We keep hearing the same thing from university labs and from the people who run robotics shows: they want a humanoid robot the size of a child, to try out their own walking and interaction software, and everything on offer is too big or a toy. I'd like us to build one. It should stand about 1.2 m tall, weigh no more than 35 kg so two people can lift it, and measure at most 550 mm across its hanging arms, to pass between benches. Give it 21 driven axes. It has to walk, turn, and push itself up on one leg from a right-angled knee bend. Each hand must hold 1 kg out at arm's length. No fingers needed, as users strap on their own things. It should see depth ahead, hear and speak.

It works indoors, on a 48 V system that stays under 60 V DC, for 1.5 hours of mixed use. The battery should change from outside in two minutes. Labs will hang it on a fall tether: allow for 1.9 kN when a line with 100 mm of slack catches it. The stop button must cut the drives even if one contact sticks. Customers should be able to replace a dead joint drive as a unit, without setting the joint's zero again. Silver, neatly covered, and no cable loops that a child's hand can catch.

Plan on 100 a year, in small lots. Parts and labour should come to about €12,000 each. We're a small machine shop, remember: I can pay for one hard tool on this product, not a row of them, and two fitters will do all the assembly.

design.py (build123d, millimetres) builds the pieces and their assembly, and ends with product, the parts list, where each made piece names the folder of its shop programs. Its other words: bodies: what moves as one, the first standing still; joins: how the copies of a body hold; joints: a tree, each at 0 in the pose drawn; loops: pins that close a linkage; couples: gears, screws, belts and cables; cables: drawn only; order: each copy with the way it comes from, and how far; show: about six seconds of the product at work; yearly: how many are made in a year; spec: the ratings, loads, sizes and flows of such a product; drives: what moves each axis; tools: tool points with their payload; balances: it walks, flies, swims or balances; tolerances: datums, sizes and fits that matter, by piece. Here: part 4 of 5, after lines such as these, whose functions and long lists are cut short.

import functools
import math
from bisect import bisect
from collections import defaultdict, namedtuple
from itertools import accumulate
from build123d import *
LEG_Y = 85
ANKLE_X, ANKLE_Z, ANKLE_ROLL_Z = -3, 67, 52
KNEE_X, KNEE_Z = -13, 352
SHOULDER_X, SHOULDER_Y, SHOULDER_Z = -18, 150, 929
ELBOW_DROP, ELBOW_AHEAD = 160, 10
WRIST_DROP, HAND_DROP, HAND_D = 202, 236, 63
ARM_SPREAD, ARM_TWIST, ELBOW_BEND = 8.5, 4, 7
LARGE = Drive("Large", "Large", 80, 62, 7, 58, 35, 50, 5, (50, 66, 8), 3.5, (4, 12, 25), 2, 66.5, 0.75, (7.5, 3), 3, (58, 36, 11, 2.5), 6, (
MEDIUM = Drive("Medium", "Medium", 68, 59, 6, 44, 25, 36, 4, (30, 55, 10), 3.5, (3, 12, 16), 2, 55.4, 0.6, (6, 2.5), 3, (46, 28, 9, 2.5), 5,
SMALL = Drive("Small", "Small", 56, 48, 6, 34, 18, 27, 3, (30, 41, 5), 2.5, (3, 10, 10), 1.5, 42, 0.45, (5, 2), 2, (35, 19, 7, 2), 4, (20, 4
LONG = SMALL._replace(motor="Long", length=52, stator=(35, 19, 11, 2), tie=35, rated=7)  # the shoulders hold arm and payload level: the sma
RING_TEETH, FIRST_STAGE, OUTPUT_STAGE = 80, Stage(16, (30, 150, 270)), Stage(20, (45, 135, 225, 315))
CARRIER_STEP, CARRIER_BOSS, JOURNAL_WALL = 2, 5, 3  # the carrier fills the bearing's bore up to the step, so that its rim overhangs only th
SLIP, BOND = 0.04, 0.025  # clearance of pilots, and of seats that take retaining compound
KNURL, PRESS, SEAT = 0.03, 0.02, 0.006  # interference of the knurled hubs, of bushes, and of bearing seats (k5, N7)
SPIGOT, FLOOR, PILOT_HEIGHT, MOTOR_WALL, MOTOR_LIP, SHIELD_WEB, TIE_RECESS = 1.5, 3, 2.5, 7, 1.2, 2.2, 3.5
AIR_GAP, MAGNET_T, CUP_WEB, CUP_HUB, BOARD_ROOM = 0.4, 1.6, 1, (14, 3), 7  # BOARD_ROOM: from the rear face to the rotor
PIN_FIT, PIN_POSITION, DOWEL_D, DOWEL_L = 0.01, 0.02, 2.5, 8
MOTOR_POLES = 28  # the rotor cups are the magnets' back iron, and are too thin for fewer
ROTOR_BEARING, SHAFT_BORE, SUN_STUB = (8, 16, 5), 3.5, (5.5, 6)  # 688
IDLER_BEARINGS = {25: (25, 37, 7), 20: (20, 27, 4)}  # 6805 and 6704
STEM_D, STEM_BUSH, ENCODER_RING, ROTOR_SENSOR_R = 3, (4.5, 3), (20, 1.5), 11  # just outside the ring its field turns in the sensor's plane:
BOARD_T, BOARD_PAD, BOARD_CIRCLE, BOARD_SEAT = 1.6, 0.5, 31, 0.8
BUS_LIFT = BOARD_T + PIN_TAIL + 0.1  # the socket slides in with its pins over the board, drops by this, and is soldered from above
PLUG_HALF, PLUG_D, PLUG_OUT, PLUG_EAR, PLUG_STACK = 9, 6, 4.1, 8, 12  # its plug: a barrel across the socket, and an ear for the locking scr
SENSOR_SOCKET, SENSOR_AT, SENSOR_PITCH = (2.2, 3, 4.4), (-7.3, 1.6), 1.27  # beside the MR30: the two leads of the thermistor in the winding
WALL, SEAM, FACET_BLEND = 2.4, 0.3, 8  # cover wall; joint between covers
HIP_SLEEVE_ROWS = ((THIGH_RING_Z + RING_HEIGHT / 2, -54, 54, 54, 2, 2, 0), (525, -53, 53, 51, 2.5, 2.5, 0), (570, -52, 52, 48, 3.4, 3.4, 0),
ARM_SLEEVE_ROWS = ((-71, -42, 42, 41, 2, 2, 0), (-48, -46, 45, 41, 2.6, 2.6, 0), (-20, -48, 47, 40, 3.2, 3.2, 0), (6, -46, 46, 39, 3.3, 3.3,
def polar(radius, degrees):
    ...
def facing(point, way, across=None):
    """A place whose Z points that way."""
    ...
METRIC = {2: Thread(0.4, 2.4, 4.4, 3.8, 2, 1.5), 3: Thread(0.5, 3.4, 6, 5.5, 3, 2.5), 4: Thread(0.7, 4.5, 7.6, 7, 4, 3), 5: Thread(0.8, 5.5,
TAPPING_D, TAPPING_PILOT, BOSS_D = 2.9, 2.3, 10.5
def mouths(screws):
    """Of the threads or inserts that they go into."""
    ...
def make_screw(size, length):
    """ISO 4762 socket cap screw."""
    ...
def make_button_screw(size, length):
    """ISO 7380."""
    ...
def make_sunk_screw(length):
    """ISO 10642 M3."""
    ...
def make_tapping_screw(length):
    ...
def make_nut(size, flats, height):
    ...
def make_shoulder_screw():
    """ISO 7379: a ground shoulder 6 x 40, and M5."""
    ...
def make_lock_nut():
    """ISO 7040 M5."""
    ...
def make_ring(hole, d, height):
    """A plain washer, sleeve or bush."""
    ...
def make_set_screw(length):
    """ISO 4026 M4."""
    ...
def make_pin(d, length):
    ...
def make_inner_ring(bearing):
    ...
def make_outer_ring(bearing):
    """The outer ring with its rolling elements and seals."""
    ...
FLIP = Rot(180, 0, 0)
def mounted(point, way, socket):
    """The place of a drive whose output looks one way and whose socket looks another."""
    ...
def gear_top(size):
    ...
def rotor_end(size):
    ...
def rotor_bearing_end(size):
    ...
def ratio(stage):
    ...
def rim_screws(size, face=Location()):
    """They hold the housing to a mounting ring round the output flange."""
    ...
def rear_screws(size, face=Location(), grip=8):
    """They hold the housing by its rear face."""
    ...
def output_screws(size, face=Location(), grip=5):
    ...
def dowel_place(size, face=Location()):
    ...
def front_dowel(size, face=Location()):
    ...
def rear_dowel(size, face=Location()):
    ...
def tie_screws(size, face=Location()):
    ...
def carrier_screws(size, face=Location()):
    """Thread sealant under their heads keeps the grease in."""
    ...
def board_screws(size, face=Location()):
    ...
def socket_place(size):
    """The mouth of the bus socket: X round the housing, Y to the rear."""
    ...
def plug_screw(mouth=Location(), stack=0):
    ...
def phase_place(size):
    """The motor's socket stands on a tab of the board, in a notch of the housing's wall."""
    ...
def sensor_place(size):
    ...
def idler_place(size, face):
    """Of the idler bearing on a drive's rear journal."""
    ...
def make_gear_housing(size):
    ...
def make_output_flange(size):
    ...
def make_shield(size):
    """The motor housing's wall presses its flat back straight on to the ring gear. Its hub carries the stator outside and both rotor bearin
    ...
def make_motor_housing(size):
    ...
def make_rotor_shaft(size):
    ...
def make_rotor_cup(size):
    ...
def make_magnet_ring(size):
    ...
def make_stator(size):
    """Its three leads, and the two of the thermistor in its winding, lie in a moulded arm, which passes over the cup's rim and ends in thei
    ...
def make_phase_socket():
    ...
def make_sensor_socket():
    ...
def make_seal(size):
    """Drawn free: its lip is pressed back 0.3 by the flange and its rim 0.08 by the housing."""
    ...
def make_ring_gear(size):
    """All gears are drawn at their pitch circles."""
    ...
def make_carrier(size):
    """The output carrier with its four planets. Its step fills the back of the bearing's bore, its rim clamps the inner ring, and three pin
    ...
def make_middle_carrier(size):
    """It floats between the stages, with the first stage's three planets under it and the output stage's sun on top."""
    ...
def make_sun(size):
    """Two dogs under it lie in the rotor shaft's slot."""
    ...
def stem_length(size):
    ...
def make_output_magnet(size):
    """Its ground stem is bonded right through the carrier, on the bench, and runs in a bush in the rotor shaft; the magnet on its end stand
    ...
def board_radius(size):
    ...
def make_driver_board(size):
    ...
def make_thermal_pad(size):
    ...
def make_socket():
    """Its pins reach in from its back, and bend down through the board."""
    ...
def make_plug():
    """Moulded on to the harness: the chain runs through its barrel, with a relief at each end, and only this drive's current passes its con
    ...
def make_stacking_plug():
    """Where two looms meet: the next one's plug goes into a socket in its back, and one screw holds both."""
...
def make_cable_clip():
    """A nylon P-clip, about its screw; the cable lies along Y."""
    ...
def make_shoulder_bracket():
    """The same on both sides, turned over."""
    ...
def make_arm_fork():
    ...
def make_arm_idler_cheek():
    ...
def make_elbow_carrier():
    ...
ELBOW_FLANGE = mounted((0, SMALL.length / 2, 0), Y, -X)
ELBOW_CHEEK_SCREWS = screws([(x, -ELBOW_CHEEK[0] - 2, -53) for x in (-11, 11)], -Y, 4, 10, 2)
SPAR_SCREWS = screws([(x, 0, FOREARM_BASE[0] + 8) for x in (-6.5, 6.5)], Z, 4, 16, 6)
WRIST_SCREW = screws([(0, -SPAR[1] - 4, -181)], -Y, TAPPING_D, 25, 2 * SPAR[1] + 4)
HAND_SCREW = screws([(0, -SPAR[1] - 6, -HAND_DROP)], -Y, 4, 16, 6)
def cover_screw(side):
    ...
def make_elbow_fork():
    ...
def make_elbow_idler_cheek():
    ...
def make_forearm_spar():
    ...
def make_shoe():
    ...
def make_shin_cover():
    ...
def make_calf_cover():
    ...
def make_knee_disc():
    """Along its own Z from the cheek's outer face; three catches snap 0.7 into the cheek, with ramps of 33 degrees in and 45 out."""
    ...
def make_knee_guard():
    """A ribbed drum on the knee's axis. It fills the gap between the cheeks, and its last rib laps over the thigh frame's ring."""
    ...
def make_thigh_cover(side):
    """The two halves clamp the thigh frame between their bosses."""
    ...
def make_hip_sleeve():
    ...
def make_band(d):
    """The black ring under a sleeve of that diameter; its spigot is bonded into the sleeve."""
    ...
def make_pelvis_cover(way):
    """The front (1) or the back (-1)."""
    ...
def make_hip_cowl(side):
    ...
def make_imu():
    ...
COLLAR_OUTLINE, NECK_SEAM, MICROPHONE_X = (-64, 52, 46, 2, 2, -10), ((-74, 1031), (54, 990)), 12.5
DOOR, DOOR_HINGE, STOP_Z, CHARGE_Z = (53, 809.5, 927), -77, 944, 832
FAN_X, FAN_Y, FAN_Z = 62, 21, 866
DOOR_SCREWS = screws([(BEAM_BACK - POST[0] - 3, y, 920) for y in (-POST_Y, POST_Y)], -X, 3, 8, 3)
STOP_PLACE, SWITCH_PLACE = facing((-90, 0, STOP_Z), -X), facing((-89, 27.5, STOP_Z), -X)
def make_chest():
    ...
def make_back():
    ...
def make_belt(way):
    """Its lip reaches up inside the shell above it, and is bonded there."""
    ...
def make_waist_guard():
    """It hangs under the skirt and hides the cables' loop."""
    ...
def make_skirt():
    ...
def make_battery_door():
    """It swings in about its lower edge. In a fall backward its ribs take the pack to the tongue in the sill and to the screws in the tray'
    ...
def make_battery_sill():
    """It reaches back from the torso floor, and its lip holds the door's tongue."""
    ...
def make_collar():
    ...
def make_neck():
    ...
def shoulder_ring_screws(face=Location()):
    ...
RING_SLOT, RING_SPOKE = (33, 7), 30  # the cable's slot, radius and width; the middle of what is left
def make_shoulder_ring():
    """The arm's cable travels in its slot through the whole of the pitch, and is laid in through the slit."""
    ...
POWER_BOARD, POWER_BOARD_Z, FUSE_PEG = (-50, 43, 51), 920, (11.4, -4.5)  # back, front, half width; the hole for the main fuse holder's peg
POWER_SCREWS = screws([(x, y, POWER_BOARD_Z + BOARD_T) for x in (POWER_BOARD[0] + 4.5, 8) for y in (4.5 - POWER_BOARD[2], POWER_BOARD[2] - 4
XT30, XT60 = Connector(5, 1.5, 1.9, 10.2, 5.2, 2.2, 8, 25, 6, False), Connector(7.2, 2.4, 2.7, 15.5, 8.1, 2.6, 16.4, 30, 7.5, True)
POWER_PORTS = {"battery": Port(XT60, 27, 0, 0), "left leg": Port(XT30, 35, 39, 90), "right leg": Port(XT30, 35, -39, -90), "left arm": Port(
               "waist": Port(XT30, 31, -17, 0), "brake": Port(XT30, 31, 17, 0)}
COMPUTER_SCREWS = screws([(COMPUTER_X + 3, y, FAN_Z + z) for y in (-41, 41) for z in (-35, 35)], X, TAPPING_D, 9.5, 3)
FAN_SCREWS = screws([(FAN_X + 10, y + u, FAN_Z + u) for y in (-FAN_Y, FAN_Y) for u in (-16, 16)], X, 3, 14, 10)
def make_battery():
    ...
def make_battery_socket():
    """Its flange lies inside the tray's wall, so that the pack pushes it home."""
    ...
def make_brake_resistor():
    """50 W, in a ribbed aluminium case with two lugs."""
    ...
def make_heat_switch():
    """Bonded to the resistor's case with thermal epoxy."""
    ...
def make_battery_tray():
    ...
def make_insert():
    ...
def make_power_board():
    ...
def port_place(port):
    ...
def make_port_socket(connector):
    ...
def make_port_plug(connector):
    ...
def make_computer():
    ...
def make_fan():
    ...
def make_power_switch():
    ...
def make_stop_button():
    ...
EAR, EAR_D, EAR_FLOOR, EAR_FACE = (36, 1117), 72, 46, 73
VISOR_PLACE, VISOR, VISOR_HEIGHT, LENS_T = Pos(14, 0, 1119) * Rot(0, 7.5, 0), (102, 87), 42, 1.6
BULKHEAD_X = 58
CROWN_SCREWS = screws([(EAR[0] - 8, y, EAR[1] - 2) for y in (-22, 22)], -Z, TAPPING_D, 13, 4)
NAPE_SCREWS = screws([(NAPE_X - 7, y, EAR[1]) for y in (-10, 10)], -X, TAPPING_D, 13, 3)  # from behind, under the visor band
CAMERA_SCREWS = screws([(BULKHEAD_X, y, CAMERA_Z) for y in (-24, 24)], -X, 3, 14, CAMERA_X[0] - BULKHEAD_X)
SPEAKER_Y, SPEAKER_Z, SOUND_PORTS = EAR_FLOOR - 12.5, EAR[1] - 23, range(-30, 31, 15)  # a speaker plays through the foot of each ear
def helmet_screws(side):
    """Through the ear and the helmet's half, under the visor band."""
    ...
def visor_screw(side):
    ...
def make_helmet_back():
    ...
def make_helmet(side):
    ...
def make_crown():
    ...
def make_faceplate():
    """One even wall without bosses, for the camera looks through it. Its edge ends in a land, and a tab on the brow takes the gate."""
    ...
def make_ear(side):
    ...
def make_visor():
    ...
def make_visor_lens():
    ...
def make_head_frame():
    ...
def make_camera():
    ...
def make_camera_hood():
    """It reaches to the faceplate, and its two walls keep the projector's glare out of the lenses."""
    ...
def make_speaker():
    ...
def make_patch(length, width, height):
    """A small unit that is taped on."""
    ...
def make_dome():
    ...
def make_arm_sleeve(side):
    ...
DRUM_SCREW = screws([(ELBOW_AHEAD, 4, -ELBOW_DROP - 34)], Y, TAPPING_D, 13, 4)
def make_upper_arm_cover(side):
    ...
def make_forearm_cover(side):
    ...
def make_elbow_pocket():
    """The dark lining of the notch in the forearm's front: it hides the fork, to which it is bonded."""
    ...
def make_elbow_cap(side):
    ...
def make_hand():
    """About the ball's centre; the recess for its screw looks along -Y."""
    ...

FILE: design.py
# ================================================================ The pieces
PIECES, MAKERS, PLACES = {}, {}, defaultdict(list)
BODIES, JOINS, JOINTS, COUPLES, DRIVES, LOOPS = {"pelvis": []}, [], [], [], [], []
AL, AL_HARD, STEEL = "aluminium 6061-T6", "aluminium 7075-T6", "steel C45"
SILVER, GRAPHITE, BLACK, BRIGHT, GREY, DARK = "#b4b2b2 paint", "#414143 paint", "#1c1c1e paint", "aluminium", "#8a8a8e anodised aluminium", "black anodised aluminium"


def made(name, material, finish, make, *sizes, **more):
    PIECES[name], MAKERS[name] = {"folder": name.lower().replace(" ", "_"), "material": material, "finish": finish, **more}, functools.partial(make, *sizes)


def bought(name, catalogue, make, *sizes, **more):
    PIECES[name], MAKERS[name] = {"bought": catalogue, **more}, functools.partial(make, *sizes)


def bought_bearing(name, catalogue, bearing, grams=None):
    for ring, make, share in (("inner", make_inner_ring, 0.3), ("outer", make_outer_ring, 0.7)):
        bought(f"{name} {ring} ring", catalogue, make, bearing, **({"material": "bearing steel 100Cr6", "finish": "steel", "grams": round(grams * share, 1)} if grams else {}))


def female(size, mouth, depth):
    return {"male": False, "d": size, "pitch": METRIC[size].pitch if size in METRIC else 1, "from": list(mouth.position), "to": list((mouth * Pos(0, 0, -depth)).position)}


def threads_for(group, depth):
    return [female(group.size, mouth, depth) for mouth in mouths(group)]


# Catalogue data of the geared ends: the crossed-roller bearing; grams of that bearing, and of ring gear, carrier, middle carrier and sun.
# The bearings' static ratings are 7.2, 8.4 and 2.1 kN, or 205, 178 and 36 Nm of tilt. The small gear housing is tapped for the long motor's tie screws.
GEARED_ENDS = {LARGE: ("RA5008", 80, 74, 194, 62, 3), MEDIUM: ("CRBH3010", 120, 59, 85, 36, 2.2), LONG: ("RAU3005", 21, 31, 54, 16, 1.3)}
for size, (roller, *grams) in GEARED_ENDS.items():
    made(f"{size.name} gear housing", AL, BRIGHT, make_gear_housing, size)
    made(f"{size.name} output flange", AL_HARD, BRIGHT, make_output_flange, size)
    made(f"{size.name} driver board", "FR4", "green", make_driver_board, size)
    bought(f"{size.name} thermal pad", f"die-cut glass-cloth reinforced thermal pad {2 * board_radius(size):g} x {BOARD_PAD}", make_thermal_pad, size, material="silicone", finish="grey rubber",
           grams=round(board_radius(size) ** 2 / 300, 1))
    bought_bearing(f"{size.name} output bearing", f"crossed-roller bearing {roller} " + "x".join(map(str, size.bearing)), size.bearing, grams=grams[0])
    bought(f"{size.name} lip seal", f"lip seal {size.flange}x{size.flange + 4}x3", make_seal, size, material="rubber NBR", finish="black rubber", grams=1.5)
    reducer = f"two-stage planetary reducer set {ratio(FIRST_STAGE) * ratio(OUTPUT_STAGE)}:1, module {size.module}, {size.ring} mm, case-hardened, seats ground"
    for name, make, mass in zip(("ring gear", "planet carrier", "middle carrier", "sun gear"), (make_ring_gear, make_carrier, make_middle_carrier, make_sun), grams[1:]):
        bought(f"{size.name} {name}", reducer, make, size, material="case-hardening steel 16MnCr5", finish="steel", grams=mass)
    PIECES[f"{size.name} planet carrier"]["threads"] = threads_for(carrier_screws(size), CARRIER_BOSS + size.back)
# Of the motor ends: grams of stator and magnets, and the motor's rating.
# All four motors give 0.086 Nm for each ampere of peak current and run free at 4600 rpm on 48 V; the reducers pass on 92 per cent.
MOTOR_ENDS = {LARGE: (130, 25, "0.91 Nm rated, 2.55 Nm peak"), MEDIUM: (70, 16, "0.4 Nm rated, 1.3 Nm peak"), SMALL: (37, 10, "0.22 Nm rated, 0.66 Nm peak"), LONG: (52, 15, "0.26 Nm rated, 0.66 Nm peak")}
for size, (*grams, rating) in MOTOR_ENDS.items():
    made(f"{size.motor} shield", AL, DARK, make_shield, size)
    made(f"{size.motor} motor housing", AL, DARK if size is MEDIUM else BRIGHT, make_motor_housing, size)
    made(f"{size.motor} rotor shaft", STEEL, "blackened steel", make_rotor_shaft, size)
    made(f"{size.motor} rotor cup", "free-cutting steel 11SMnPb30", "blackened steel", make_rotor_cup, size)
    motor = f"frameless outer-rotor servo motor {size.stator[0]}x{size.stator[2]} 48 V, {MOTOR_POLES} poles, {rating}, with a 10k thermistor in the winding and MR30 plug"
    bought(f"{size.motor} stator", motor, make_stator, size, material="electrical steel M270-35A", finish="copper", grams=grams[0])
    bought(f"{size.motor} rotor magnets", motor, make_magnet_ring, size, material="steel", finish="nickel", grams=grams[1])
    bought(f"{size.motor} output encoder magnet", f"diametric encoder magnet 3x2 on a ground stem {STEM_D}x{stem_length(size):g}", make_output_magnet, size, material="stainless steel 304", finish="steel",
           grams=round(stem_length(size) / 18, 1))
bought_bearing("Bearing 688", "BEARING 688", ROTOR_BEARING)
bought_bearing("Bearing 6805", "BEARING 6805", IDLER_BEARINGS[25])
bought_bearing("Bearing 6704", "sealed ball bearing 6704-2RS 20x27x4", IDLER_BEARINGS[20], grams=6)
bought("Ankle bush", "PTFE-lined flanged steel bush 8x10x5.5, flange 15x1", make_ankle_bush, material="steel DC01", finish="dark grey", grams=2)
bought("Stem bush", f"oiled sintered bush {STEM_D}x{STEM_BUSH[0]}x{STEM_BUSH[1]}", make_ring, STEM_D + SLIP, STEM_BUSH[0] + PRESS, STEM_BUSH[1], material="sintered bronze", finish="bronze", grams=0.2)
bought("Rotor encoder ring", f"encoder ring magnet {ENCODER_RING[0]}x{CUP_HUB[0]}x{ENCODER_RING[1]}, 7 pole pairs", make_ring, CUP_HUB[0], *ENCODER_RING, material="steel", finish="dark grey", grams=1.5)
bought("Dowel", f"ISO2338 {DOWEL_D}x{DOWEL_L}", make_pin, DOWEL_D, DOWEL_L)
bought("Bus socket", "XT30(2+2) socket, right-angled, through-hole, 15 A lasting and 30 A peak, with two signal pins", make_socket, material="PA6-GF30", finish="black plastic", grams=2)
bought("Bus plug", "XT30(2+2) harness plug, overmoulded, with two cable reliefs and a screw ear", make_plug, material="PA6-GF30", finish="black plastic", grams=3)
bought("End plug", "XT30(2+2) harness plug, overmoulded, with one cable relief, a screw ear and a 120 ohm terminator", make_plug, material="PA6-GF30", finish="black plastic", grams=3)
bought("Loom plug", "XT30(2+2) harness plug, overmoulded, with one cable relief and a screw ear", make_plug, material="PA6-GF30", finish="black plastic", grams=3)
bought("Stacking plug", "XT30(2+2) harness plug and socket, overmoulded back to back, with one cable relief and a screw ear", make_stacking_plug, material="PA6-GF30", finish="black plastic", grams=5)
bought("Phase socket", "MR30 board socket, through-hole, three poles, 15 A lasting and 30 A peak", make_phase_socket, material="PA6-GF30", finish="yellow plastic", grams=1.2)
bought("Thermistor socket", f"board socket, through-hole, two poles at {SENSOR_PITCH}", make_sensor_socket, material="PA6-GF30", finish="black plastic", grams=0.1)

made("Sole", "rubber", "black rubber", make_sole)
made("Foot plate", AL_HARD, DARK, make_foot_plate)
made("Foot seat", AL_HARD, GREY, make_foot_seat)
made("Ankle cross", "alloy steel 42CrMo4", "#8a8a8e phosphated steel", make_ankle_cross)
made("Shin frame", AL_HARD, GREY, make_shin_frame)
made("Crank", AL_HARD, DARK, make_crank)
for name, linkage in LINKAGES.items():
    length = rod_profile(linkage)[-1][1]
    made(f"{name} rod", STEEL, "blackened steel", make_rod, linkage,
         threads=[{"male": True, "d": 6, "pitch": 1, "from": [0, 0, a], "to": [0, 0, b]} for a, b in ((0, ROD_ENGAGED - 2), (length, length - ROD_THREAD + 2))])
for name, catalogue, width in (("Crank", "narrow rod end M6 female, eye 18x5", BALL_W), ("Foot", "narrow high-misalignment rod end M6 female, eye 18x5", WIDE_BALL_W)):
    bought(f"{name} rod end eye", catalogue, make_rod_end_eye, material="steel C45", finish="blackened steel", grams=15, threads=[female(6, Pos(0, 0, ROD_END_L), 13)])
    bought(f"{name} rod end ball", catalogue, make_rod_end_ball, width, material="bearing steel 100Cr6", finish="steel", grams=6)
bought("Cross pin", "hardened and ground dowel pin with extraction thread ISO 8735 8x35", make_cross_pin, material="bearing steel 100Cr6", finish="steel", grams=12.5,
       threads=[female(PIN_THREAD[0], FLIP, PIN_THREAD[1])])
for length in SET_SCREWS:
    bought(f"Set screw M4x{length}", f"ISO4026 M4x{length}", make_set_screw, length)
bought("Crank pin", "ISO7380 M6x16", make_button_screw, 6, 16)
bought("Foot pin", "shoulder screw ISO 7379 6x40, M5, class 12.9", make_shoulder_screw, material="alloy steel 42CrMo4", finish="blackened steel", grams=13,
       threads=[{"male": True, "d": 5, "pitch": METRIC[5].pitch, "from": [0, 0, -40], "to": [0, 0, -49.5]}])
bought("Washer M6", "ISO7089 M6", make_ring, *WASHER)
bought("Thin nut M6", "ISO4035 M6", make_nut, 6, 10, 3)
bought("Lock nut M5", "ISO7040 M5", make_lock_nut)
bought("Dowel sleeve", f"hardened and ground dowel sleeve {SLEEVE[1]}x{SLEEVE[2]} m6, for M6", make_ring, SLEEVE[0], SLEEVE[1] + PIN_FIT, SLEEVE[2], material="bearing steel 100Cr6", finish="steel", grams=1.8)
for name, material, finish, make in (("Knee drive cheek", AL_HARD, DARK, make_knee_drive_cheek), ("Knee idler cheek", AL_HARD, DARK, make_knee_idler_cheek), ("Thigh frame", AL_HARD, DARK, make_thigh_frame),
                                     ("Hip fork", AL_HARD, DARK, make_hip_fork), ("Hip idler cheek", AL_HARD, DARK, make_hip_idler_cheek), ("Pelvis block", AL_HARD, DARK, make_pelvis_block),
                                     ("Hip mount", AL_HARD, DARK, make_hip_mount), ("Hip stay", AL_HARD, DARK, make_hip_stay),
                                     ("Waist plate", AL, BRIGHT, make_waist_plate), ("Torso floor", AL, BRIGHT, make_torso_floor),
                                     ("Shoulder beam", AL, BRIGHT, make_shoulder_beam), ("Battery sill", AL, BRIGHT, make_battery_sill), ("Handle", AL, SILVER, make_handle), ("Neck post", AL, BRIGHT, make_neck_post),
                                     ("Shoulder bracket", AL, DARK, make_shoulder_bracket), ("Arm fork", AL, DARK, make_arm_fork), ("Arm idler cheek", AL, DARK, make_arm_idler_cheek),
                                     ("Elbow carrier", AL_HARD, DARK, make_elbow_carrier), ("Elbow fork", AL, DARK, make_elbow_fork), ("Elbow idler cheek", AL, DARK, make_elbow_idler_cheek),
                                     ("Forearm spar", AL, DARK, make_forearm_spar), ("Shoulder ring", "acetal (POM)", "#3a3a3c plastic", make_shoulder_ring)):
    made(name, material, finish, make)
for name, finish, make, *sizes in (("Shoe", SILVER, make_shoe), ("Shin cover", SILVER, make_shin_cover), ("Calf cover", SILVER, make_calf_cover), ("Knee disc", SILVER, make_knee_disc),
                                   ("Knee guard", BLACK, make_knee_guard), ("Hip sleeve", SILVER, make_hip_sleeve), ("Thigh ring", BLACK, make_band, 2 * HIP_SLEEVE_ROWS[0][3]),
                                   ("Pelvis front", SILVER, make_pelvis_cover, 1), ("Pelvis back", SILVER, make_pelvis_cover, -1), ("Chest", SILVER, make_chest), ("Back", SILVER, make_back),
                                   ("Belly band front", GRAPHITE, make_belt, 1), ("Belly band back", GRAPHITE, make_belt, -1), ("Skirt", SILVER, make_skirt), ("Battery door", SILVER, make_battery_door),
                                   ("Waist guard", BLACK, make_waist_guard), ("Collar", BLACK, make_collar), ("Neck", SILVER, make_neck), ("Battery tray", "black plastic", make_battery_tray), ("Head frame", "black plastic", make_head_frame),
                                   ("Cable clamp", "black plastic", make_cable_clamp), ("Knee cable clamp", "black plastic", make_knee_cable_clamp), ("Camera hood", "black plastic", make_camera_hood),
                                   ("Pivot cap", BLACK, make_pivot_cap), ("Elbow pocket", BLACK, make_elbow_pocket),
                                   ("Crown", GRAPHITE, make_crown), ("Helmet back", SILVER, make_helmet_back), ("Visor band", SILVER, make_visor), ("Shoulder dome", SILVER, make_dome), ("Arm sleeve", SILVER, make_arm_sleeve, 1),
                                   ("Arm sleeve mirrored", SILVER, make_arm_sleeve, -1), ("Arm ring", BLACK, make_band, 2 * ARM_SLEEVE_ROWS[0][3]), ("Hand", SILVER, make_hand)):
    made(name, "PA12", finish, make, *sizes)
PIECES["Hand"]["inside"] = BLACK
made("Faceplate", "PC", "#151313 plastic", make_faceplate)
made("Visor lens", "resin", "#151313 plastic", make_visor_lens)
for word, side in SIDES.items():
    made(f"{word} hip bracket", AL_HARD, BRIGHT, make_hip_bracket, side)
    made(f"{word} side plate", AL, BRIGHT, make_side_plate, side)
    for name, make in (("hip bar", make_hip_bar), ("hip cowl", make_hip_cowl), ("helmet half", make_helmet), ("ear", make_ear)):
        made(f"{word} {name}", "PA12", SILVER, make, side)
    for name, make in (("Thigh cover", make_thigh_cover), ("Upper arm cover", make_upper_arm_cover), ("Forearm cover", make_forearm_cover), ("Elbow cap", make_elbow_cap)):
        made(f"{name} {word.lower()} half" if "cover" in name else f"{name} {word.lower()}", "PA12", SILVER, make, side)
made("Power board", "FR4", "green", make_power_board)
bought("Battery", "lithium-ion battery pack 13S 48 V 7 Ah of high-rate pouch cells, 40 A lasting and 80 A for two seconds, with BMS protection, thermistor, blade connector and charging socket",
       make_battery, material="PC-ABS", finish="black plastic", grams=1850)
bought("Battery socket", "blind-mate blade socket 60 V 60 A, floating contacts", make_battery_socket, material="PA6-GF30", finish="black plastic", grams=8)
bought("Brake resistor", "aluminium-housed brake resistor 3.3 ohm 50 W, with a two-core lead", make_brake_resistor, material=AL, finish="gold anodised aluminium", grams=32)
bought("Heat switch", "bimetal thermal switch 20x7.5x3.6, normally closed, opens at 80 C, with a two-core lead", make_heat_switch, material="steel DC01", finish="nickel", grams=2)
for name, connector, socket, plug, grams in (("Inlet", XT60, "XT60PW-M", "XT60-F", 4), ("Outlet", XT30, "XT30PW-F", "XT30-M", 1.5)):
    bought(f"{name} socket", f"{socket} board socket, right-angled", make_port_socket, connector, material="PA6-GF30", finish="yellow plastic", grams=grams)
    bought(f"{name} plug", f"{plug} lead plug with a moulded relief", make_port_plug, connector, material="PA6-GF30", finish="yellow plastic", grams=grams)
bought("Computer", "embedded computer 12 V 25 W with heat sink, five CAN ports with 120 ohm terminators, three analogue inputs, a watchdog relay and radio", make_computer, material=AL, finish="black anodised aluminium", grams=230, threads=threads_for(FAN_SCREWS, 6))
bought("Fan", "fan 40x40x10 12 V 1 W", make_fan, material="PBT-GF30", finish="black plastic", grams=14)
bought("Inertial sensor", "inertial sensor module 9 to 60 V, CAN with a 120 ohm terminator", make_imu, material=AL, finish="red anodised aluminium", grams=11)
bought("Stop button", "emergency stop switch 16 mm, two normally closed contacts, 30 V 1 A", make_stop_button, material="PC", finish="red plastic", grams=14,
       threads=[{"male": True, "d": 16, "pitch": 1, "from": [0, 0, 0], "to": [0, 0, -14]}])
bought("Stop button nut", "panel nut M16x1", make_nut, 16, 19, 3, material="brass C360", finish="nickel", grams=3, threads=[female(16, Pos(0, 0, 3), 3)])
bought("Power switch", "latching push switch 12 mm, 60 V 0.1 A", make_power_switch, material="stainless steel 304", finish="steel", grams=7,
       threads=[{"male": True, "d": 12, "pitch": 1, "from": [0, 0, 0], "to": [0, 0, -12]}])
bought("Power switch nut", "panel nut M12x1", make_nut, 12, 14, 3, material="brass C360", finish="nickel", grams=1.4, threads=[female(12, Pos(0, 0, 3), 3)])
bought("Camera", "stereo depth camera, USB 5 V 2 W", make_camera, material=AL, finish="black anodised aluminium", grams=60, threads=threads_for(CAMERA_SCREWS, 5.5))
bought("Speaker", "loudspeaker 36 mm 4 ohm 3 W", make_speaker, material="steel DC01", finish="black plastic", grams=18)
bought("Microphone array", "microphone array module, USB 5 V", make_patch, 10, 28, 3, material="FR4", finish="black plastic", grams=3)

bought("Antenna", "adhesive antenna 2.4 and 5 GHz", make_patch, 30, 8, 1, material="FR4", finish="black plastic", grams=1)
made("Waist block", AL, BRIGHT, make_waist_block)
bought("Waist buffer", f"round nylon buffer {BUFFER[1]}x{BUFFER[2]}, for M4", make_ring, *BUFFER, material="PA6", finish="black plastic", grams=0.3)
bought("Buffer screw", "ISO7380 M4x10", make_button_screw, 4, 10, finish="stainless steel")
bought("Block screw", "ISO10642 M3x14", make_sunk_screw, 14, finish="stainless steel")
bought("Cable clip", "nylon P-clip for a 3 mm cable, M3 hole", make_cable_clip, material="PA6", finish="black plastic", grams=0.3)
bought("Insert M3", "INSERT M3x5", make_insert)


# ================================================================ Where the copies stand, and the order in which they go together
def put(piece, place, body):
    PLACES[piece].append(place)
    copy = f"{piece}-{len(PLACES[piece])}"
    BODIES.setdefault(body, []).append(copy)
    return copy


def along(place, way=Z):
    """A way given in a place, as it lies in the robot."""
    return [round(v, 5) + 0 for v in (place * Pos(way)).position - place.position]


def step(what, place=Location(), way=None, travel=None):
    return {"put": what if isinstance(what, list) else [what], **({"from": along(place, way), "travel": travel} if travel else {})}


def detour(what, place, *moves):
    return {"put": what if isinstance(what, list) else [what], "path": [along(place, move) for move in moves]}


def group(name, steps, *arrival):
    """Built aside, then brought in."""
    return [{"group": name, "steps": steps}, step("@" + name, *arrival)]


def fasten(screws, frame, body, reach=0):
    """Puts in a set of screws; reach is the depth of the recess that they sit in."""
    if screws.size == TAPPING_D:
        name = f"Tapping screw 2.9x{screws.length}"
        bought(name, f"TAPPING 2.9x{screws.length}", make_tapping_screw, screws.length)
    else:
        name = f"Screw M{screws.size}x{screws.length}"
        bought(name, f"ISO4762 M{screws.size}x{screws.length}", make_screw, screws.size, screws.length)
    return step([put(name, frame * seat, body) for seat in screws.seats], frame * screws.seats[0], Z, screws.length + reach + 6)


def bearing(name, place, inner_body, outer_body, inner_seat, outer_seat, outer_join="press"):
    rings = [put(f"{name} inner ring", place, inner_body), put(f"{name} outer ring", place, outer_body)]
    JOINS.extend([[rings[0], inner_seat, "press"], [rings[1], outer_seat, outer_join]])
    return rings


def hinge(name, on, moves, place, way, span=None, **more):
    JOINTS.append({"name": name, "type": "hinge", "on": on, "moves": moves, "at": list(place.position), "axis": along(place, way), **({"range": list(span)} if span else {}), **more})


def doweled(place, body, host):
    """Presses a dowel half into its seat."""
    dowel = put("Dowel", place * Pos(0, 0, -DOWEL_L / 2), body)
    JOINS.append([dowel, host, "press"])
    return step(dowel, place, Z, DOWEL_L)


SOCKETS, MOTOR_HOUSINGS = {}, {}


def drive(name, size, face, fixed, moving, sense, span, clock=Location(), by_rear=False):
    """One drive module with its joint; returns the steps that build it. sense: 1 if the joint turns about the output's own axis. by_rear: its rear face is the one that is mounted."""
    n, m, rotor, floating, out = size.name, size.motor, f"{name} rotor", f"{name} middle carrier", face * clock
    housing, seal, ring, shield, stator, motor = (put(p, face, fixed) for p in (f"{n} gear housing", f"{n} lip seal", f"{n} ring gear", f"{m} shield", f"{m} stator", f"{m} motor housing"))
    flange, carrier, stem = (put(p, out, moving) for p in (f"{n} output flange", f"{n} planet carrier", f"{m} output encoder magnet"))
    middle = put(f"{n} middle carrier", out, floating)
    shaft, cup, magnets, sun = (put(p, out, rotor) for p in (f"{m} rotor shaft", f"{m} rotor cup", f"{m} rotor magnets", f"{n} sun gear"))
    code, bush = (put(p, out * Pos(0, 0, rotor_end(size) + z), rotor) for p, z in (("Rotor encoder ring", CUP_HUB[1] - CUP_WEB - ENCODER_RING[1]), ("Stem bush", 2)))
    rollers = bearing(f"{n} output bearing", face * Pos(0, 0, gear_top(size)), moving, fixed, flange, housing)
    balls = [bearing("Bearing 688", face * Pos(0, 0, rotor_bearing_end(size) + k * ROTOR_BEARING[2]), rotor, fixed, shaft, shield, "glue") for k in (1, 0)]
    cushion, board = (put(f"{n} {p}", face * Pos(0, 0, FLOOR - size.length + z), fixed) for p, z in (("thermal pad", 0), ("driver board", BOARD_PAD)))
    socket, phases, sensor = (put(p, face * place(size), fixed) for p, place in (("Bus socket", socket_place), ("Phase socket", phase_place), ("Thermistor socket", sensor_place)))
    JOINS.extend([[seal, housing, "press"], [stator, shield, "glue"], [socket, motor, "glue"], [socket, board, "solder"], [phases, board, "solder"], [sensor, board, "solder"], [stem, carrier, "glue"],
                  [carrier, flange, "glue"], [bush, shaft, "press"], [cup, shaft, "press"], [sun, shaft, "glue"], [magnets, cup, "glue"], [code, cup, "glue"]])
    hinge(name, fixed, moving, face, Z * sense, span)
    for body, leader, stage, gears in ((floating, name, OUTPUT_STAGE, [middle, carrier]), (rotor, floating, FIRST_STAGE, [sun, middle])):
        hinge(body, fixed, body, face, Z * sense)
        COUPLES.append({"follows": body, "drive": leader, "ratio": ratio(stage), "between": gears, "unit": True})
    DRIVES.append({"joint": name, "by": [stator, magnets], "rated": size.rated, "peak": size.peak, "speed": size.speed, "brake": False})
    SOCKETS[name], MOTOR_HOUSINGS[name] = (fixed, face * socket_place(size)), motor
    front, rear = (face, Z, size.length), (face, -Z, size.length)
    return [step(housing), step(seal, *front), step(rollers, *rear), step(flange, *front), doweled(dowel_place(size, out), moving, flange), step(ring, *rear),
            *group(f"{name} carrier", [step(carrier), step(stem, *rear)], *rear), fasten(carrier_screws(size), out, moving, 12), step(middle, *rear),
            *group(f"{name} shield", [step(shield), step(stator, *rear), *group(f"{name} shaft", [step(shaft), step(bush, *rear), step(balls[0], *rear), step(balls[1], *rear)], *rear),
                                      *group(f"{name} cup", [step(cup), step(magnets, *front), step(code, *rear)], *rear), step(sun, *front)], *rear),
            *group(f"{name} motor", [step(motor), step(cushion, *front), *group(f"{name} board", [step(board), step(phases, *front), step(sensor, *front)], *front), fasten(board_screws(size), face, fixed, 20),
                                     detour(socket, face, Z * BUS_LIFT, Y * 30)], *rear),
            fasten(tie_screws(size), face, fixed, 8), doweled(rear_dowel(size, face), fixed, motor) if by_rear else doweled(front_dowel(size, face), fixed, housing)]


def plug_in(joint, *approach, last=False):
    """The harness is plugged into a mounted drive, and the plug is screwed fast. last: it ends its chain."""
    link, mouth = SOCKETS[joint]
    return [detour(put("End plug" if last else "Bus plug", mouth, link), mouth, Z * 7.8, *approach), fasten(plug_screw(), mouth, link)]


def stack_in(joint):
    """The end of a loom that another one joins is plugged into a mounted drive."""
    link, mouth = SOCKETS[joint]
    return step(put("Stacking plug", mouth, link), mouth, Z, 7.8)


def join_looms(joint):
    """When both links are together, the other loom is plugged into its back."""
    link, mouth = SOCKETS[joint]
    return [step(put("Loom plug", mouth * Pos(0, 0, PLUG_STACK), link), mouth, Z, 7.8), fasten(plug_screw(stack=PLUG_STACK), mouth, link)]


def idler(name, cheek, size, face, joint, fixed, moving):
    """A cheek with its bearing, slid on to the journal at the back of a drive."""
    rings = bearing("Bearing 6805" if size is LARGE else "Bearing 6704", idler_place(size, face), fixed, moving, MOTOR_HOUSINGS[joint], cheek)
    return group(f"{name} idler", [step(cheek), step(rings, face, Z, 25)], face, -Z, 35)


def ankle_rod(name, linkage, leg, crank_body, foot):
    """A push rod between its two rod ends; returns its steps and the place of its crank pin."""
    top, low = rod_ends(linkage)
    line, body = (top - low).normalized(), f"{name} rod"
    across = Y.cross(line).normalized()
    rod_place = leg * facing(low + line * (ROD_END_L - ROD_ENGAGED), line, across)
    rod = put(f"{name.split()[-2].capitalize()} rod", rod_place, body)
    steps, balls = [step(rod)], []
    for word, centre, way, holder in (("Crank", top, -line, crank_body), ("Foot", low, line, foot)):
        end = leg * facing(centre, way, across)
        balls.append(put(f"{word} rod end ball", leg * facing(centre, Y), holder))
        if word == "Crank":
            steps.append(step(put("Thin nut M6", end * Pos(0, 0, ROD_END_L), body), end, -Z, 25))
        steps.append(step([put(f"{word} rod end eye", end, body), balls[-1]], end, -Z, 25))
    JOINTS.append({"name": body, "type": "ball", "on": crank_body, "moves": body, "at": list((leg * Pos(top)).position), "axis": along(leg, Y), "range": {"tilt": [-6, 6], "lean": [-6, 6], "turn": [-60, 60]}})
    LOOPS.append({"between": [body, foot], "type": "ball", "at": list((leg * Pos(low)).position), "axis": along(leg, Y)})
    return steps, leg * facing(top + Y * linkage.side * BALL_W / 2, Y * linkage.side)


def build_shin(w, leg):
    shin, cross_body, foot = f"{w} shin", f"{w} ankle cross", f"{w} foot"
    frame, cross, seat = put("Shin frame", leg, shin), put("Ankle cross", leg, cross_body), put("Foot seat", leg, foot)
    pitch, roll = leg * Pos(ANKLE_X, 0, ANKLE_Z), leg * Pos(ANKLE_X, 0, ANKLE_ROLL_Z)
    hinge(f"{w} ankle pitch", shin, cross_body, pitch, -Y, (-30, 40))
    hinge(f"{w} ankle roll", cross_body, foot, roll, X, (-15, 15))  # whole from 25 down to 30 up; nearer the ends of the pitch the controller narrows it
    pins = [put("Cross pin", place * facing(way * (-CROSS_PIN[1] / 2), way), cross_body) for place, way in ((pitch, Y), (roll, X))]
    locks = [step(put(f"Set screw M4x{length}", leg * place, cross_body), leg * place, Z, 12) for length, place in SET_SCREWS.items()]
    steps, foot_steps, rods = [step(frame)], [step(seat)], []
    for s in (1, -1):
        bushes = [put("Ankle bush", place * facing(way * s * CROSS, way * s), body) for place, way, body in ((pitch, Y, shin), (roll, X, foot))]
        JOINS.extend([[bushes[0], frame, "press"], [bushes[1], seat, "press"]])
        steps.append(detour(bushes[0], leg, Y * (-s * 8), Z * -30))
        foot_steps.append(detour(bushes[1], leg, X * (-s * 8), Z * 30))
    for word, linkage in LINKAGES.items():
        name, face, arm = f"{w} {word.lower()} ankle", leg * ankle_face(linkage), leg * crank_place(linkage)
        crank = f"{name} crank"
        steps += [*group(f"{name} drive", drive(name, MEDIUM, face, shin, crank, -linkage.side, CRANK_SPAN, face.inverse() * arm), face, -Z, 70), fasten(rim_screws(MEDIUM), face, shin, 3), *plug_in(name, last=word == "Lower"),
                  step(put("Crank", arm, crank), arm, Z, 20), fasten(output_screws(MEDIUM, grip=4), arm, crank, 4)]
        # Both drives work both axes: together they pitch the foot, against each other they roll it. One is listed for each axis, with the torque of the pair
        axis, other, lever = ("pitch", "roll", FOOT_PIN[0] - ANKLE_X) if word == "Upper" else ("roll", "pitch", FOOT_PIN[1])
        gain = lever / CRANK_R
        DRIVES[-1].update({"joint": f"{w} ankle {axis}", "with": f"{w} ankle {other}", "rated": int(2 * gain * MEDIUM.rated), "peak": int(2 * gain * MEDIUM.peak), "speed": int(MEDIUM.speed / max(gain, 1))})
        rod_steps, pin = ankle_rod(name, linkage, leg, crank, foot)
        rods += [*group(f"{name} rod", rod_steps, leg, Y * linkage.side, 40), step(put("Crank pin", pin, crank), pin, Z, 25)]
    bolt = leg * facing((FOOT_PIN[0], -FOOT_PIN[1] - WIDE_BALL_W / 2, FOOT_PIN[2]), -Y)
    washer = bolt * Pos(0, 0, -2 * FOOT_PIN[1] - WIDE_BALL_W) * FLIP
    caps = {s: put("Pivot cap", pitch * facing(Y * s * SHIN_HALF, Y * s), shin) for s in (1, -1)}
    sleeves = [put("Dowel sleeve", leg * mouth * Pos(0, 0, -SLEEVE[2] / 2), shin) for mouth in mouths(cheek_screws(1))]
    JOINS.extend([*([cap, frame, "glue"] for cap in caps.values()), *([sleeve, frame, "press"] for sleeve in sleeves)])
    return [*steps, *group(f"{w} foot seat", [*foot_steps, step(cross, leg, Z, 40), step(pins[1], leg, -X, 45), locks[1]], leg, -Z, 45), step(pins[0], leg, Y, 45), locks[0], *rods,
            *(step(cap, leg, Y * s, 20) for s, cap in caps.items()),
            step(put("Foot pin", bolt, foot), bolt, Z, 60), step(put("Washer M6", washer, foot), washer, Z, 15), step(put("Lock nut M5", washer * Pos(0, 0, WASHER[2]), foot), washer, Z, 15),
            step(sleeves, leg, Y, 25), step(put("Knee drive cheek", leg, shin), leg, Y, 35), fasten(cheek_screws(1), leg, shin, 9)]


def build_leg(word, side):
    w, leg = word.lower(), Pos(0, side * LEG_Y, 0)
    hip, fork, thigh, shin, foot = (f"{w} {link}" for link in ("hip", "hip fork", "thigh", "shin", "foot"))
    roll, yaw, knee = hip_roll_place(side), leg * HIP_YAW_FACE, leg * KNEE_FACE
    turned_over = Location() if side > 0 else Pos(-LARGE.length - STAY_T, 0, 0) * Rot(0, 0, 180)
    steps = [step(put(f"{word} hip bracket", hip_place(side), hip)),
             *group(f"{w} hip roll drive", drive(f"{w} hip roll", LARGE, roll, hip, fork, side, (-15, 60), Rot(0, 0, side * ROLL_SOCKET)), roll, -Z, 80), fasten(rim_screws(LARGE), roll, hip, 3),
             step(put("Hip stay", hip_place(side) * turned_over, hip), leg, -X, 20), *(fasten(group_, hip_place(side), hip) for group_ in stay_screws(side)), stack_in(f"{w} hip roll"),
             *group(f"{w} hip fork", [step(put("Hip fork", leg, fork)), *group(f"{w} hip yaw drive", drive(f"{w} hip yaw", HIP_YAW, yaw, fork, thigh, -side, (-60, 60), YAW_CLOCK, True), yaw, Z, 30),
                                      fasten(rear_screws(HIP_YAW), yaw, fork)], leg, X, 90),
             fasten(output_screws(LARGE), leg * HIP_ROLL_FACE, fork, 5),
             *idler(f"{w} hip", put("Hip idler cheek", leg, fork), LARGE, roll, f"{w} hip roll", hip, fork), fasten(HIP_CHEEK_SCREWS, leg, fork, 5), *plug_in(f"{w} hip yaw")]
    sleeve, band = put("Hip sleeve", leg, fork), put("Thigh ring", leg * Pos(0, 0, HIP_SLEEVE_ROWS[0][0]), fork)
    steps += [detour(sleeve, leg, Z * -78, (-3, 0, -28), Z * -64), fasten(HIP_SLEEVE_SCREWS, leg, fork, 10), step(band, leg, -Z, 40),
              step(put("Thigh frame", leg, thigh), leg, -Z, 20), fasten(output_screws(HIP_YAW, YAW_CLOCK, THIGH_TOP_T), yaw, thigh),
              *group(f"{w} knee drive", drive(f"{w} knee", LARGE, knee, thigh, shin, 1, (0, 125)), knee, -Z, 75), fasten(rim_screws(LARGE), knee, thigh, 3),
              step(put("Knee guard", leg, thigh), leg, -Y, 75), fasten(GUARD_SCREW, leg, thigh, 18), stack_in(f"{w} knee"),
              *group(f"{w} shin", build_shin(w, leg), leg, Y, 110), fasten(output_screws(LARGE), knee, shin, 3),
              *idler(f"{w} knee", put("Knee idler cheek", leg, shin), LARGE, knee, f"{w} knee", thigh, shin), fasten(cheek_screws(-1), leg, shin, 9),
              step(put("Knee cable clamp", leg * KNEE_CLAMP_PLACE, shin), KNEE_CLAMP_PLACE, Z, 20), fasten(KNEE_CLAMP_SCREW, leg, shin), *join_looms(f"{w} knee"),
              *(step(put(f"Thigh cover {half.lower()} half", leg, thigh), leg, Y * s, 90) for half, s in SIDES.items()), fasten(THIGH_SCREWS, leg, thigh, 70),
              step(put("Shin cover", leg, shin), leg, X, 80), fasten(SHIN_SCREWS, leg, shin, 8), step(put("Calf cover", leg, shin), leg, -X, 70), fasten(CALF_SCREWS, leg, shin, 20)]
    cheeks = [c for c in BODIES[shin] if "cheek" in c]
    for s, cheek in zip((1, -1), cheeks):
        cap = put("Knee disc", leg * mounted((KNEE_X, s * KNEE_CHEEK, KNEE_Z), Y * s, Z), shin)
        JOINS.append([cap, cheek, "snap"])
        steps.append(step(cap, leg, Y * s, 25))
    plate, sole = put("Foot plate", leg, foot), put("Sole", leg, foot)
    JOINS.extend([[band, sleeve, "glue"], [sole, plate, "glue"]])
    return [*steps, *group(f"{w} shoe", [step(plate), step(put("Shoe", leg, foot), leg, Z, 30), fasten(SHOE_SCREWS, leg, foot)], leg, -Z, 70), fasten(SEAT_SCREWS, leg, foot), step(sole, leg, -Z, 20)]


def build_hip(word, side):
    w, place, mount = word.lower(), hip_place(side), hip_mount_place(side)
    back, up = polar(1, PITCH_SOCKET)
    face = mounted(place.position, along(place), along(place, Vector(-back, -side * up, 0)))
    clock = face.inverse() * place * HIP_CLOCK
    return [*(doweled(dowel, "pelvis", PELVIS) for dowel in ear_dowels(mount)),
            *group(f"{w} hip drive", [*drive(f"{w} hip pitch", LARGE, face, "pelvis", f"{w} hip", -side, (-45, 110), clock), step(put("Hip mount", mount, "pelvis"), face, Z, 20),
                                      fasten(rim_screws(LARGE), face, "pelvis", 3)], face, Z, 90),
            fasten(ear_screws(), mount, "pelvis", 4), *plug_in(f"{w} hip pitch"), step(put(f"{word} hip cowl", HERE, "pelvis"), face, Z, 70), fasten(cowl_screws(side), HERE, "pelvis", 10)]


HANDS = {}


def build_arm(word, side):
    w, centre, pitch = word.lower(), Pos(SHOULDER_X, side * SHOULDER_Y, SHOULDER_Z), shoulder_face(side)
    shoulder, upper, elbow, forearm = (f"{w} {link}" for link in ("shoulder", "arm fork", "upper arm", "forearm"))
    bracket, dome = centre * Rot(90 - 90 * side, 0, 0), centre * Rot(0, 0, 90 - 90 * side)
    arm = centre * Rot(side * ARM_SPREAD, 0, 0)
    lower = arm * Rot(0, 0, -side * ARM_TWIST)
    fore = lower * Pos(ELBOW_AHEAD, 0, -ELBOW_DROP) * Rot(0, -ELBOW_BEND, 0)
    roll, yaw, bend = bracket * SHOULDER_ROLL_FACE, arm * ARM_YAW_FACE, lower * ELBOW_FACE
    ring, clip = pitch * Rot(0, 0, (1 - side) * (90 - RING_SPOKE)), centre * Pos(-DOME_SCREW_X, side * DOME_SCREW_Y, BRACKET_R)
    steps = [*drive(f"{w} shoulder pitch", LONG, pitch, "torso", shoulder, -side, (-80, 170), pitch.inverse() * bracket * SHOULDER_FLANGE, True), *plug_in(f"{w} shoulder pitch"),
             step(put("Shoulder ring", ring, "torso"), pitch, Z, 25), fasten(shoulder_ring_screws(), ring, "torso", 7),
             step(put("Shoulder bracket", bracket, shoulder), pitch, Z, 20), fasten(output_screws(LONG), bracket * SHOULDER_FLANGE, shoulder, 7),
             *group(f"{w} shoulder roll drive", drive(f"{w} shoulder roll", LONG, roll, shoulder, upper, side, (-10 - ARM_SPREAD, 120 - ARM_SPREAD), roll.inverse() * arm * SHOULDER_ROLL_FACE), roll, -Z, 60),
             fasten(rim_screws(LONG), roll, shoulder, 3), *plug_in(f"{w} shoulder roll"), step(put("Cable clip", clip, shoulder), clip, Z, 6), fasten(CLIP_SCREW, clip, shoulder),
             step(put("Shoulder dome", dome, shoulder), pitch, Z, 90), fasten(dome_screws(-1), dome, shoulder, 12),
             *group(f"{w} arm fork", [step(put("Arm fork", arm, upper)),
                                      *group(f"{w} arm yaw drive", drive(f"{w} arm yaw", SMALL, yaw, upper, elbow, -side, (ARM_TWIST - 90, ARM_TWIST + 90), yaw.inverse() * lower * ARM_YAW_FACE, True), yaw, Z, 25),
                                      fasten(rear_screws(SMALL, grip=ARM_FORK_T), yaw, upper)], arm, X, 80),
             fasten(output_screws(LONG), arm * SHOULDER_ROLL_FACE, upper, 7),
             *idler(f"{w} shoulder", put("Arm idler cheek", arm, upper), LONG, roll, f"{w} shoulder roll", shoulder, upper), fasten(ARM_CHEEK_SCREWS, arm, upper, 3), *plug_in(f"{w} arm yaw")]
    sleeve, band = put("Arm sleeve" if side > 0 else "Arm sleeve mirrored", arm, upper), put("Arm ring", arm * Pos(0, 0, ARM_SLEEVE_ROWS[0][0]), upper)
    JOINS.append([band, sleeve, "glue"])
    hand = fore * Pos(0, 0, -HAND_DROP) * Rot(0, 0, 90 - 90 * side)
    fork, pocket = put("Elbow fork", fore, forearm), put("Elbow pocket", fore, forearm)
    JOINS.append([pocket, fork, "glue"])
    steps += [step(sleeve, arm, -Z, 150), fasten(ARM_SLEEVE_SCREWS, arm, upper, 10), step(band, arm, -Z, 45),
              step(put("Elbow carrier", lower, elbow), arm, -Z, 20), fasten(output_screws(SMALL), lower * ARM_YAW_FACE, elbow),
              *group(f"{w} elbow drive", drive(f"{w} elbow", SMALL, bend, elbow, forearm, -1, (-ELBOW_BEND, 115 - ELBOW_BEND), bend.inverse() * fore * ELBOW_FLANGE), bend, -Z, 60),
              fasten(rim_screws(SMALL), bend, elbow, 3), *plug_in(f"{w} elbow", last=True),
              *(step(put(f"Upper arm cover {half.lower()} half", lower, elbow), lower, Y * s, 60) for half, s in SIDES.items()), fasten(UPPER_ARM_SCREW, lower, elbow, 5), fasten(DRUM_SCREW, lower, elbow, 22),
              *group(f"{w} forearm", [step(fork), step(put("Forearm spar", fore, forearm), fore, -Z, 20), fasten(SPAR_SCREWS, fore, forearm, 6)], fore, Y, 75),
              fasten(output_screws(SMALL), fore * ELBOW_FLANGE, forearm, 3),
              *idler(f"{w} elbow", put("Elbow idler cheek", fore, forearm), SMALL, bend, f"{w} elbow", elbow, forearm), fasten(ELBOW_CHEEK_SCREWS, fore, forearm, 4), step(pocket, fore, X, 40)]
    for half, s in SIDES.items():
        steps += [step(put(f"Forearm cover {half.lower()} half", fore, forearm), fore, Y * s, 50), step(put(f"Elbow cap {half.lower()}", fore, forearm), fore, Y * s, 20), fasten(cover_screw(s), fore, forearm, 3)]
    HANDS[side] = put("Hand", hand, forearm), hand
    return [*steps, fasten(WRIST_SCREW, fore, forearm, 20), step(HANDS[side][0], fore, -Z, 55), fasten(HAND_SCREW, hand * Pos(0, 0, HAND_DROP), forearm, 20)]


def build_waist_block(side):
    place = Pos(0, side * BLOCK_Y, 0)
    face = place * facing((BUFFER_X, side * BLOCK_W / 2, BUFFER_Z), Y * side)
    return [step(put("Waist block", place, "pelvis"), HERE, Z, 70), step([put("Block screw", place * Pos(x, 0, WAIST_TOP + BLOCK_H), "pelvis") for x in BLOCK_SCREW_X], HERE, Z, 20),
            step(put("Waist buffer", face, "pelvis"), face, Z, 15), step(put("Buffer screw", face * Pos(0, 0, BUFFER[2]), "pelvis"), face, Z, 16)]


def port_name(port):
    return "Inlet" if port.connector is XT60 else "Outlet"


def build_tray():
    tray = put("Battery tray", HERE, "torso")
    inserts = [[put("Insert M3", place, "torso") for place in mouths(group_)] for group_ in (DOOR_SCREWS, POWER_SCREWS)]
    socket, board = put("Battery socket", HERE, "torso"), put("Power board", Pos(0, 0, POWER_BOARD_Z), "torso")
    ports = [put(f"{port_name(port)} socket", port_place(port), "torso") for port in POWER_PORTS.values()]
    JOINS.extend([[socket, tray, "glue"], *([insert, tray, "press"] for insert in inserts[0] + inserts[1]), *([port, board, "solder"] for port in ports)])
    return [step(tray), step(inserts[0], HERE, -X, 15), step(inserts[1], HERE, Z, 15), step(socket, HERE, -X, 110),
            *group("power board", [step(board), step(ports, HERE, Z, 15)], HERE, Z, 70), fasten(POWER_SCREWS, HERE, "torso"),
            step(put("Computer", HERE, "torso"), HERE, X, 20), fasten(COMPUTER_SCREWS, HERE, "torso", 18),
            step([put("Fan", Pos(FAN_X, y, FAN_Z), "torso") for y in (-FAN_Y, FAN_Y)], HERE, X, 20), fasten(FAN_SCREWS, HERE, "torso")]


def build_torso_covers():
    back, chest = put("Back", HERE, "torso"), put("Chest", HERE, "torso")
    bands = [put(f"Belly band {word}", HERE, "torso") for word in ("back", "front")]
    collar, neck = put("Collar", HERE, "torso"), put("Neck", HERE, "torso")
    microphones = put("Microphone array", Pos(MICROPHONE_X, 0, COLLAR_SEAT + WALL), "torso")
    JOINS.extend([[bands[0], back, "glue"], [bands[1], chest, "glue"], [neck, collar, "glue"], [microphones, collar, "glue"]])
    switches = [fitting for name, place in (("Stop button", STOP_PLACE), ("Power switch", SWITCH_PLACE))
                for fitting in (step(put(name, place, "torso"), place, Z, 35), step(put(f"{name} nut", place * Pos(0, 0, -9), "torso"), place, -Z, 25))]
    handle = {**detour(put("Handle", HERE, "torso"), HERE, (-40, 0, 50)), "turn": {"at": [-78, 0, 962], "axis": [0, 1, 0], "angle": 30}}  # its ends go in under the shoulders
    return [*group("back", [step(back), detour(bands[0], HERE, X * 5, Z * -30), *switches, handle], HERE, -X, 90),
            *(fasten(back_screws(s), HERE, "torso", 28) for s in (1, -1)), fasten(HANDLE_SCREWS, HERE, "torso"),
            *group("chest", [step(chest), detour(bands[1], HERE, X * -5, Z * -70)], HERE, X, 130), *(fasten(chest_screws(s), HERE, "torso", 28) for s in (1, -1)),
            *group("neck", [step(collar), step(microphones, HERE, Z, 30), step(neck, HERE, Z, 50)], HERE, Z, 110)]


def build_head():
    frame, camera, hood, face = (put(name, HERE, "torso") for name in ("Head frame", "Camera", "Camera hood", "Faceplate"))
    speakers = {s: put("Speaker", facing((EAR[0], s * SPEAKER_Y, SPEAKER_Z), Y * s), "torso") for s in (1, -1)}
    antennas = {s: put("Antenna", facing((BULKHEAD_X - 22, s * 1.5, 1076), Y * s, X), "torso") for s in (1, -1)}
    JOINS.extend([[hood, camera, "glue"], [face, frame, "glue"], *([unit, frame, "glue"] for unit in (*speakers.values(), *antennas.values()))])
    steps = [*group("head frame", [step(frame), *(step(unit, HERE, Y * s, 50) for units in (antennas, speakers) for s, unit in units.items()),
                                   step(camera, HERE, X, 20), fasten(CAMERA_SCREWS, HERE, "torso"), step(hood, HERE, X, 20),
                                   step(put("Crown", HERE, "torso"), HERE, Z, 60), fasten(CROWN_SCREWS, HERE, "torso"),
                                   step(face, HERE, X, 70)], HERE, Z, 60),
             *(fasten(group_, HERE, "torso") for group_ in HEAD_SCREWS), step(put("Helmet back", HERE, "torso"), HERE, -X, 60), fasten(NAPE_SCREWS, HERE, "torso", 48)]
    for word, side in SIDES.items():
        helmet, ear = put(f"{word} helmet half", HERE, "torso"), put(f"{word} ear", HERE, "torso")
        steps += [step(helmet, HERE, Y * side, 90), step(ear, HERE, Y * side, 45), fasten(helmet_screws(side), HERE, "torso", 28)]
    visor, lens = put("Visor band", VISOR_PLACE, "torso"), put("Visor lens", VISOR_PLACE, "torso")
    JOINS.append([lens, visor, "glue"])  # on peelable tape, so that the screws under it can be reached
    return [*steps, step(visor, VISOR_PLACE, Z, 120), *(fasten(visor_screw(s), HERE, "torso", 10) for s in (1, -1)), step(lens, VISOR_PLACE, X, 110)]


HERE = Location()
PELVIS = put("Pelvis block", HERE, "pelvis")

ORDER = [step(PELVIS),
         *group("waist drive", drive("waist", MEDIUM, WAIST_FACE, "pelvis", "torso", 1, (-90, 90), by_rear=True), HERE, Z, 25), fasten(rear_screws(MEDIUM, grip=6), WAIST_FACE, "pelvis", 4),
         step(put("Waist plate", HERE, "pelvis"), HERE, Z, 70), fasten(WAIST_PLATE_SCREWS, HERE, "pelvis"), *plug_in("waist", Y * -60), *build_waist_block(1), *build_waist_block(-1),
         step(put("Inertial sensor", HERE, "pelvis"), HERE, X, 20), fasten(IMU_SCREWS, HERE, "pelvis"),
         step(put("Pelvis front", HERE, "pelvis"), HERE, X, 80), fasten(PELVIS_FRONT_SCREWS, HERE, "pelvis")]
for word, side in SIDES.items():
    ORDER += build_hip(word, side)
ORDER += [step(put("Pelvis back", HERE, "pelvis"), HERE, -X, 80), fasten(PELVIS_BACK_SCREWS, HERE, "pelvis", 12)]
for word, side in SIDES.items():
    place, hip = hip_place(side), f"{word.lower()} hip"
    ORDER += [*group(f"{word.lower()} leg", build_leg(word, side), place, Z, 60), fasten(output_screws(LARGE, HIP_CLOCK, BRACKET_FLOOR), place, hip, 45),
              step(put(f"{word} hip bar", place, hip), place, Z, 45), fasten(bar_screw(side), place, hip), *join_looms(f"{hip} roll")]
SKIRT, WAIST_GUARD = put("Skirt", HERE, "torso"), put("Waist guard", HERE, "torso")
RESISTOR, HEAT_SWITCH = put("Brake resistor", HERE, "torso"), put("Heat switch", HERE, "torso")
JOINS.extend([[WAIST_GUARD, SKIRT, "glue"], [HEAT_SWITCH, RESISTOR, "glue"]])
ORDER += [*group("torso floor", [step(put("Torso floor", HERE, "torso")), step(put("Battery sill", HERE, "torso"), HERE, -X, 20), fasten(SILL_SCREWS, HERE, "torso", 8),
                                 step(SKIRT, HERE, -Z, 30), fasten(SKIRT_SCREWS, HERE, "torso", 30), step(WAIST_GUARD, HERE, -Z, 20)], HERE, Z, 60),
          fasten(output_screws(MEDIUM, grip=4), WAIST_FACE, "torso", 4), step(RESISTOR, HERE, Z, 20), fasten(RESISTOR_SCREWS, HERE, "torso", 12), step(HEAT_SWITCH, HERE, X, 15)]
for word, side in SIDES.items():
    clamp = put("Cable clamp", Pos(CLAMP[0], side * CLAMP[1], CLAMP[2]) * Rot(0, 0, 90 - 90 * side), "torso")
    ORDER += [*group(f"{word.lower()} side", [step(put(f"{word} side plate", HERE, "torso")), step(clamp, HERE, Y * side, 15), fasten(clamp_screw(side), HERE, "torso"),
                                              *group(f"{word.lower()} arm", build_arm(word, side), HERE, Y * side, 40), fasten(rear_screws(LONG, grip=2), shoulder_face(side), "torso", 4)], HERE, Y * side, 60),
              fasten(foot_screws(side), HERE, "torso")]
ORDER += [step(put("Shoulder beam", HERE, "torso"), HERE, Z, 25), *(fasten(beam_screws(s), HERE, "torso", 22) for s in (1, -1)),
          step(put("Neck post", Pos(NECK_X, 0, 0), "torso"), HERE, Z, 30), fasten(NECK_SCREWS, HERE, "torso")]
ORDER += [*group("tray", build_tray(), HERE, -X, 150), *(fasten(group_, HERE, "torso") for group_ in TRAY_SCREWS),
          *(step(put(f"{port_name(port)} plug", port_place(port), "torso"), port_place(port), X, 16) for port in POWER_PORTS.values()), *build_torso_covers(), *build_head(),
          step(put("Battery", HERE, "torso"), HERE, -X, 135),
          {**detour(put("Battery door", HERE, "torso"), HERE, (-2, 0, 7), (-40, 0, 0)), "turn": {"at": [DOOR_HINGE, 0, DOOR[1]], "axis": [0, -1, 0], "angle": 12}}, fasten(DOOR_SCREWS, HERE, "torso", 22)]
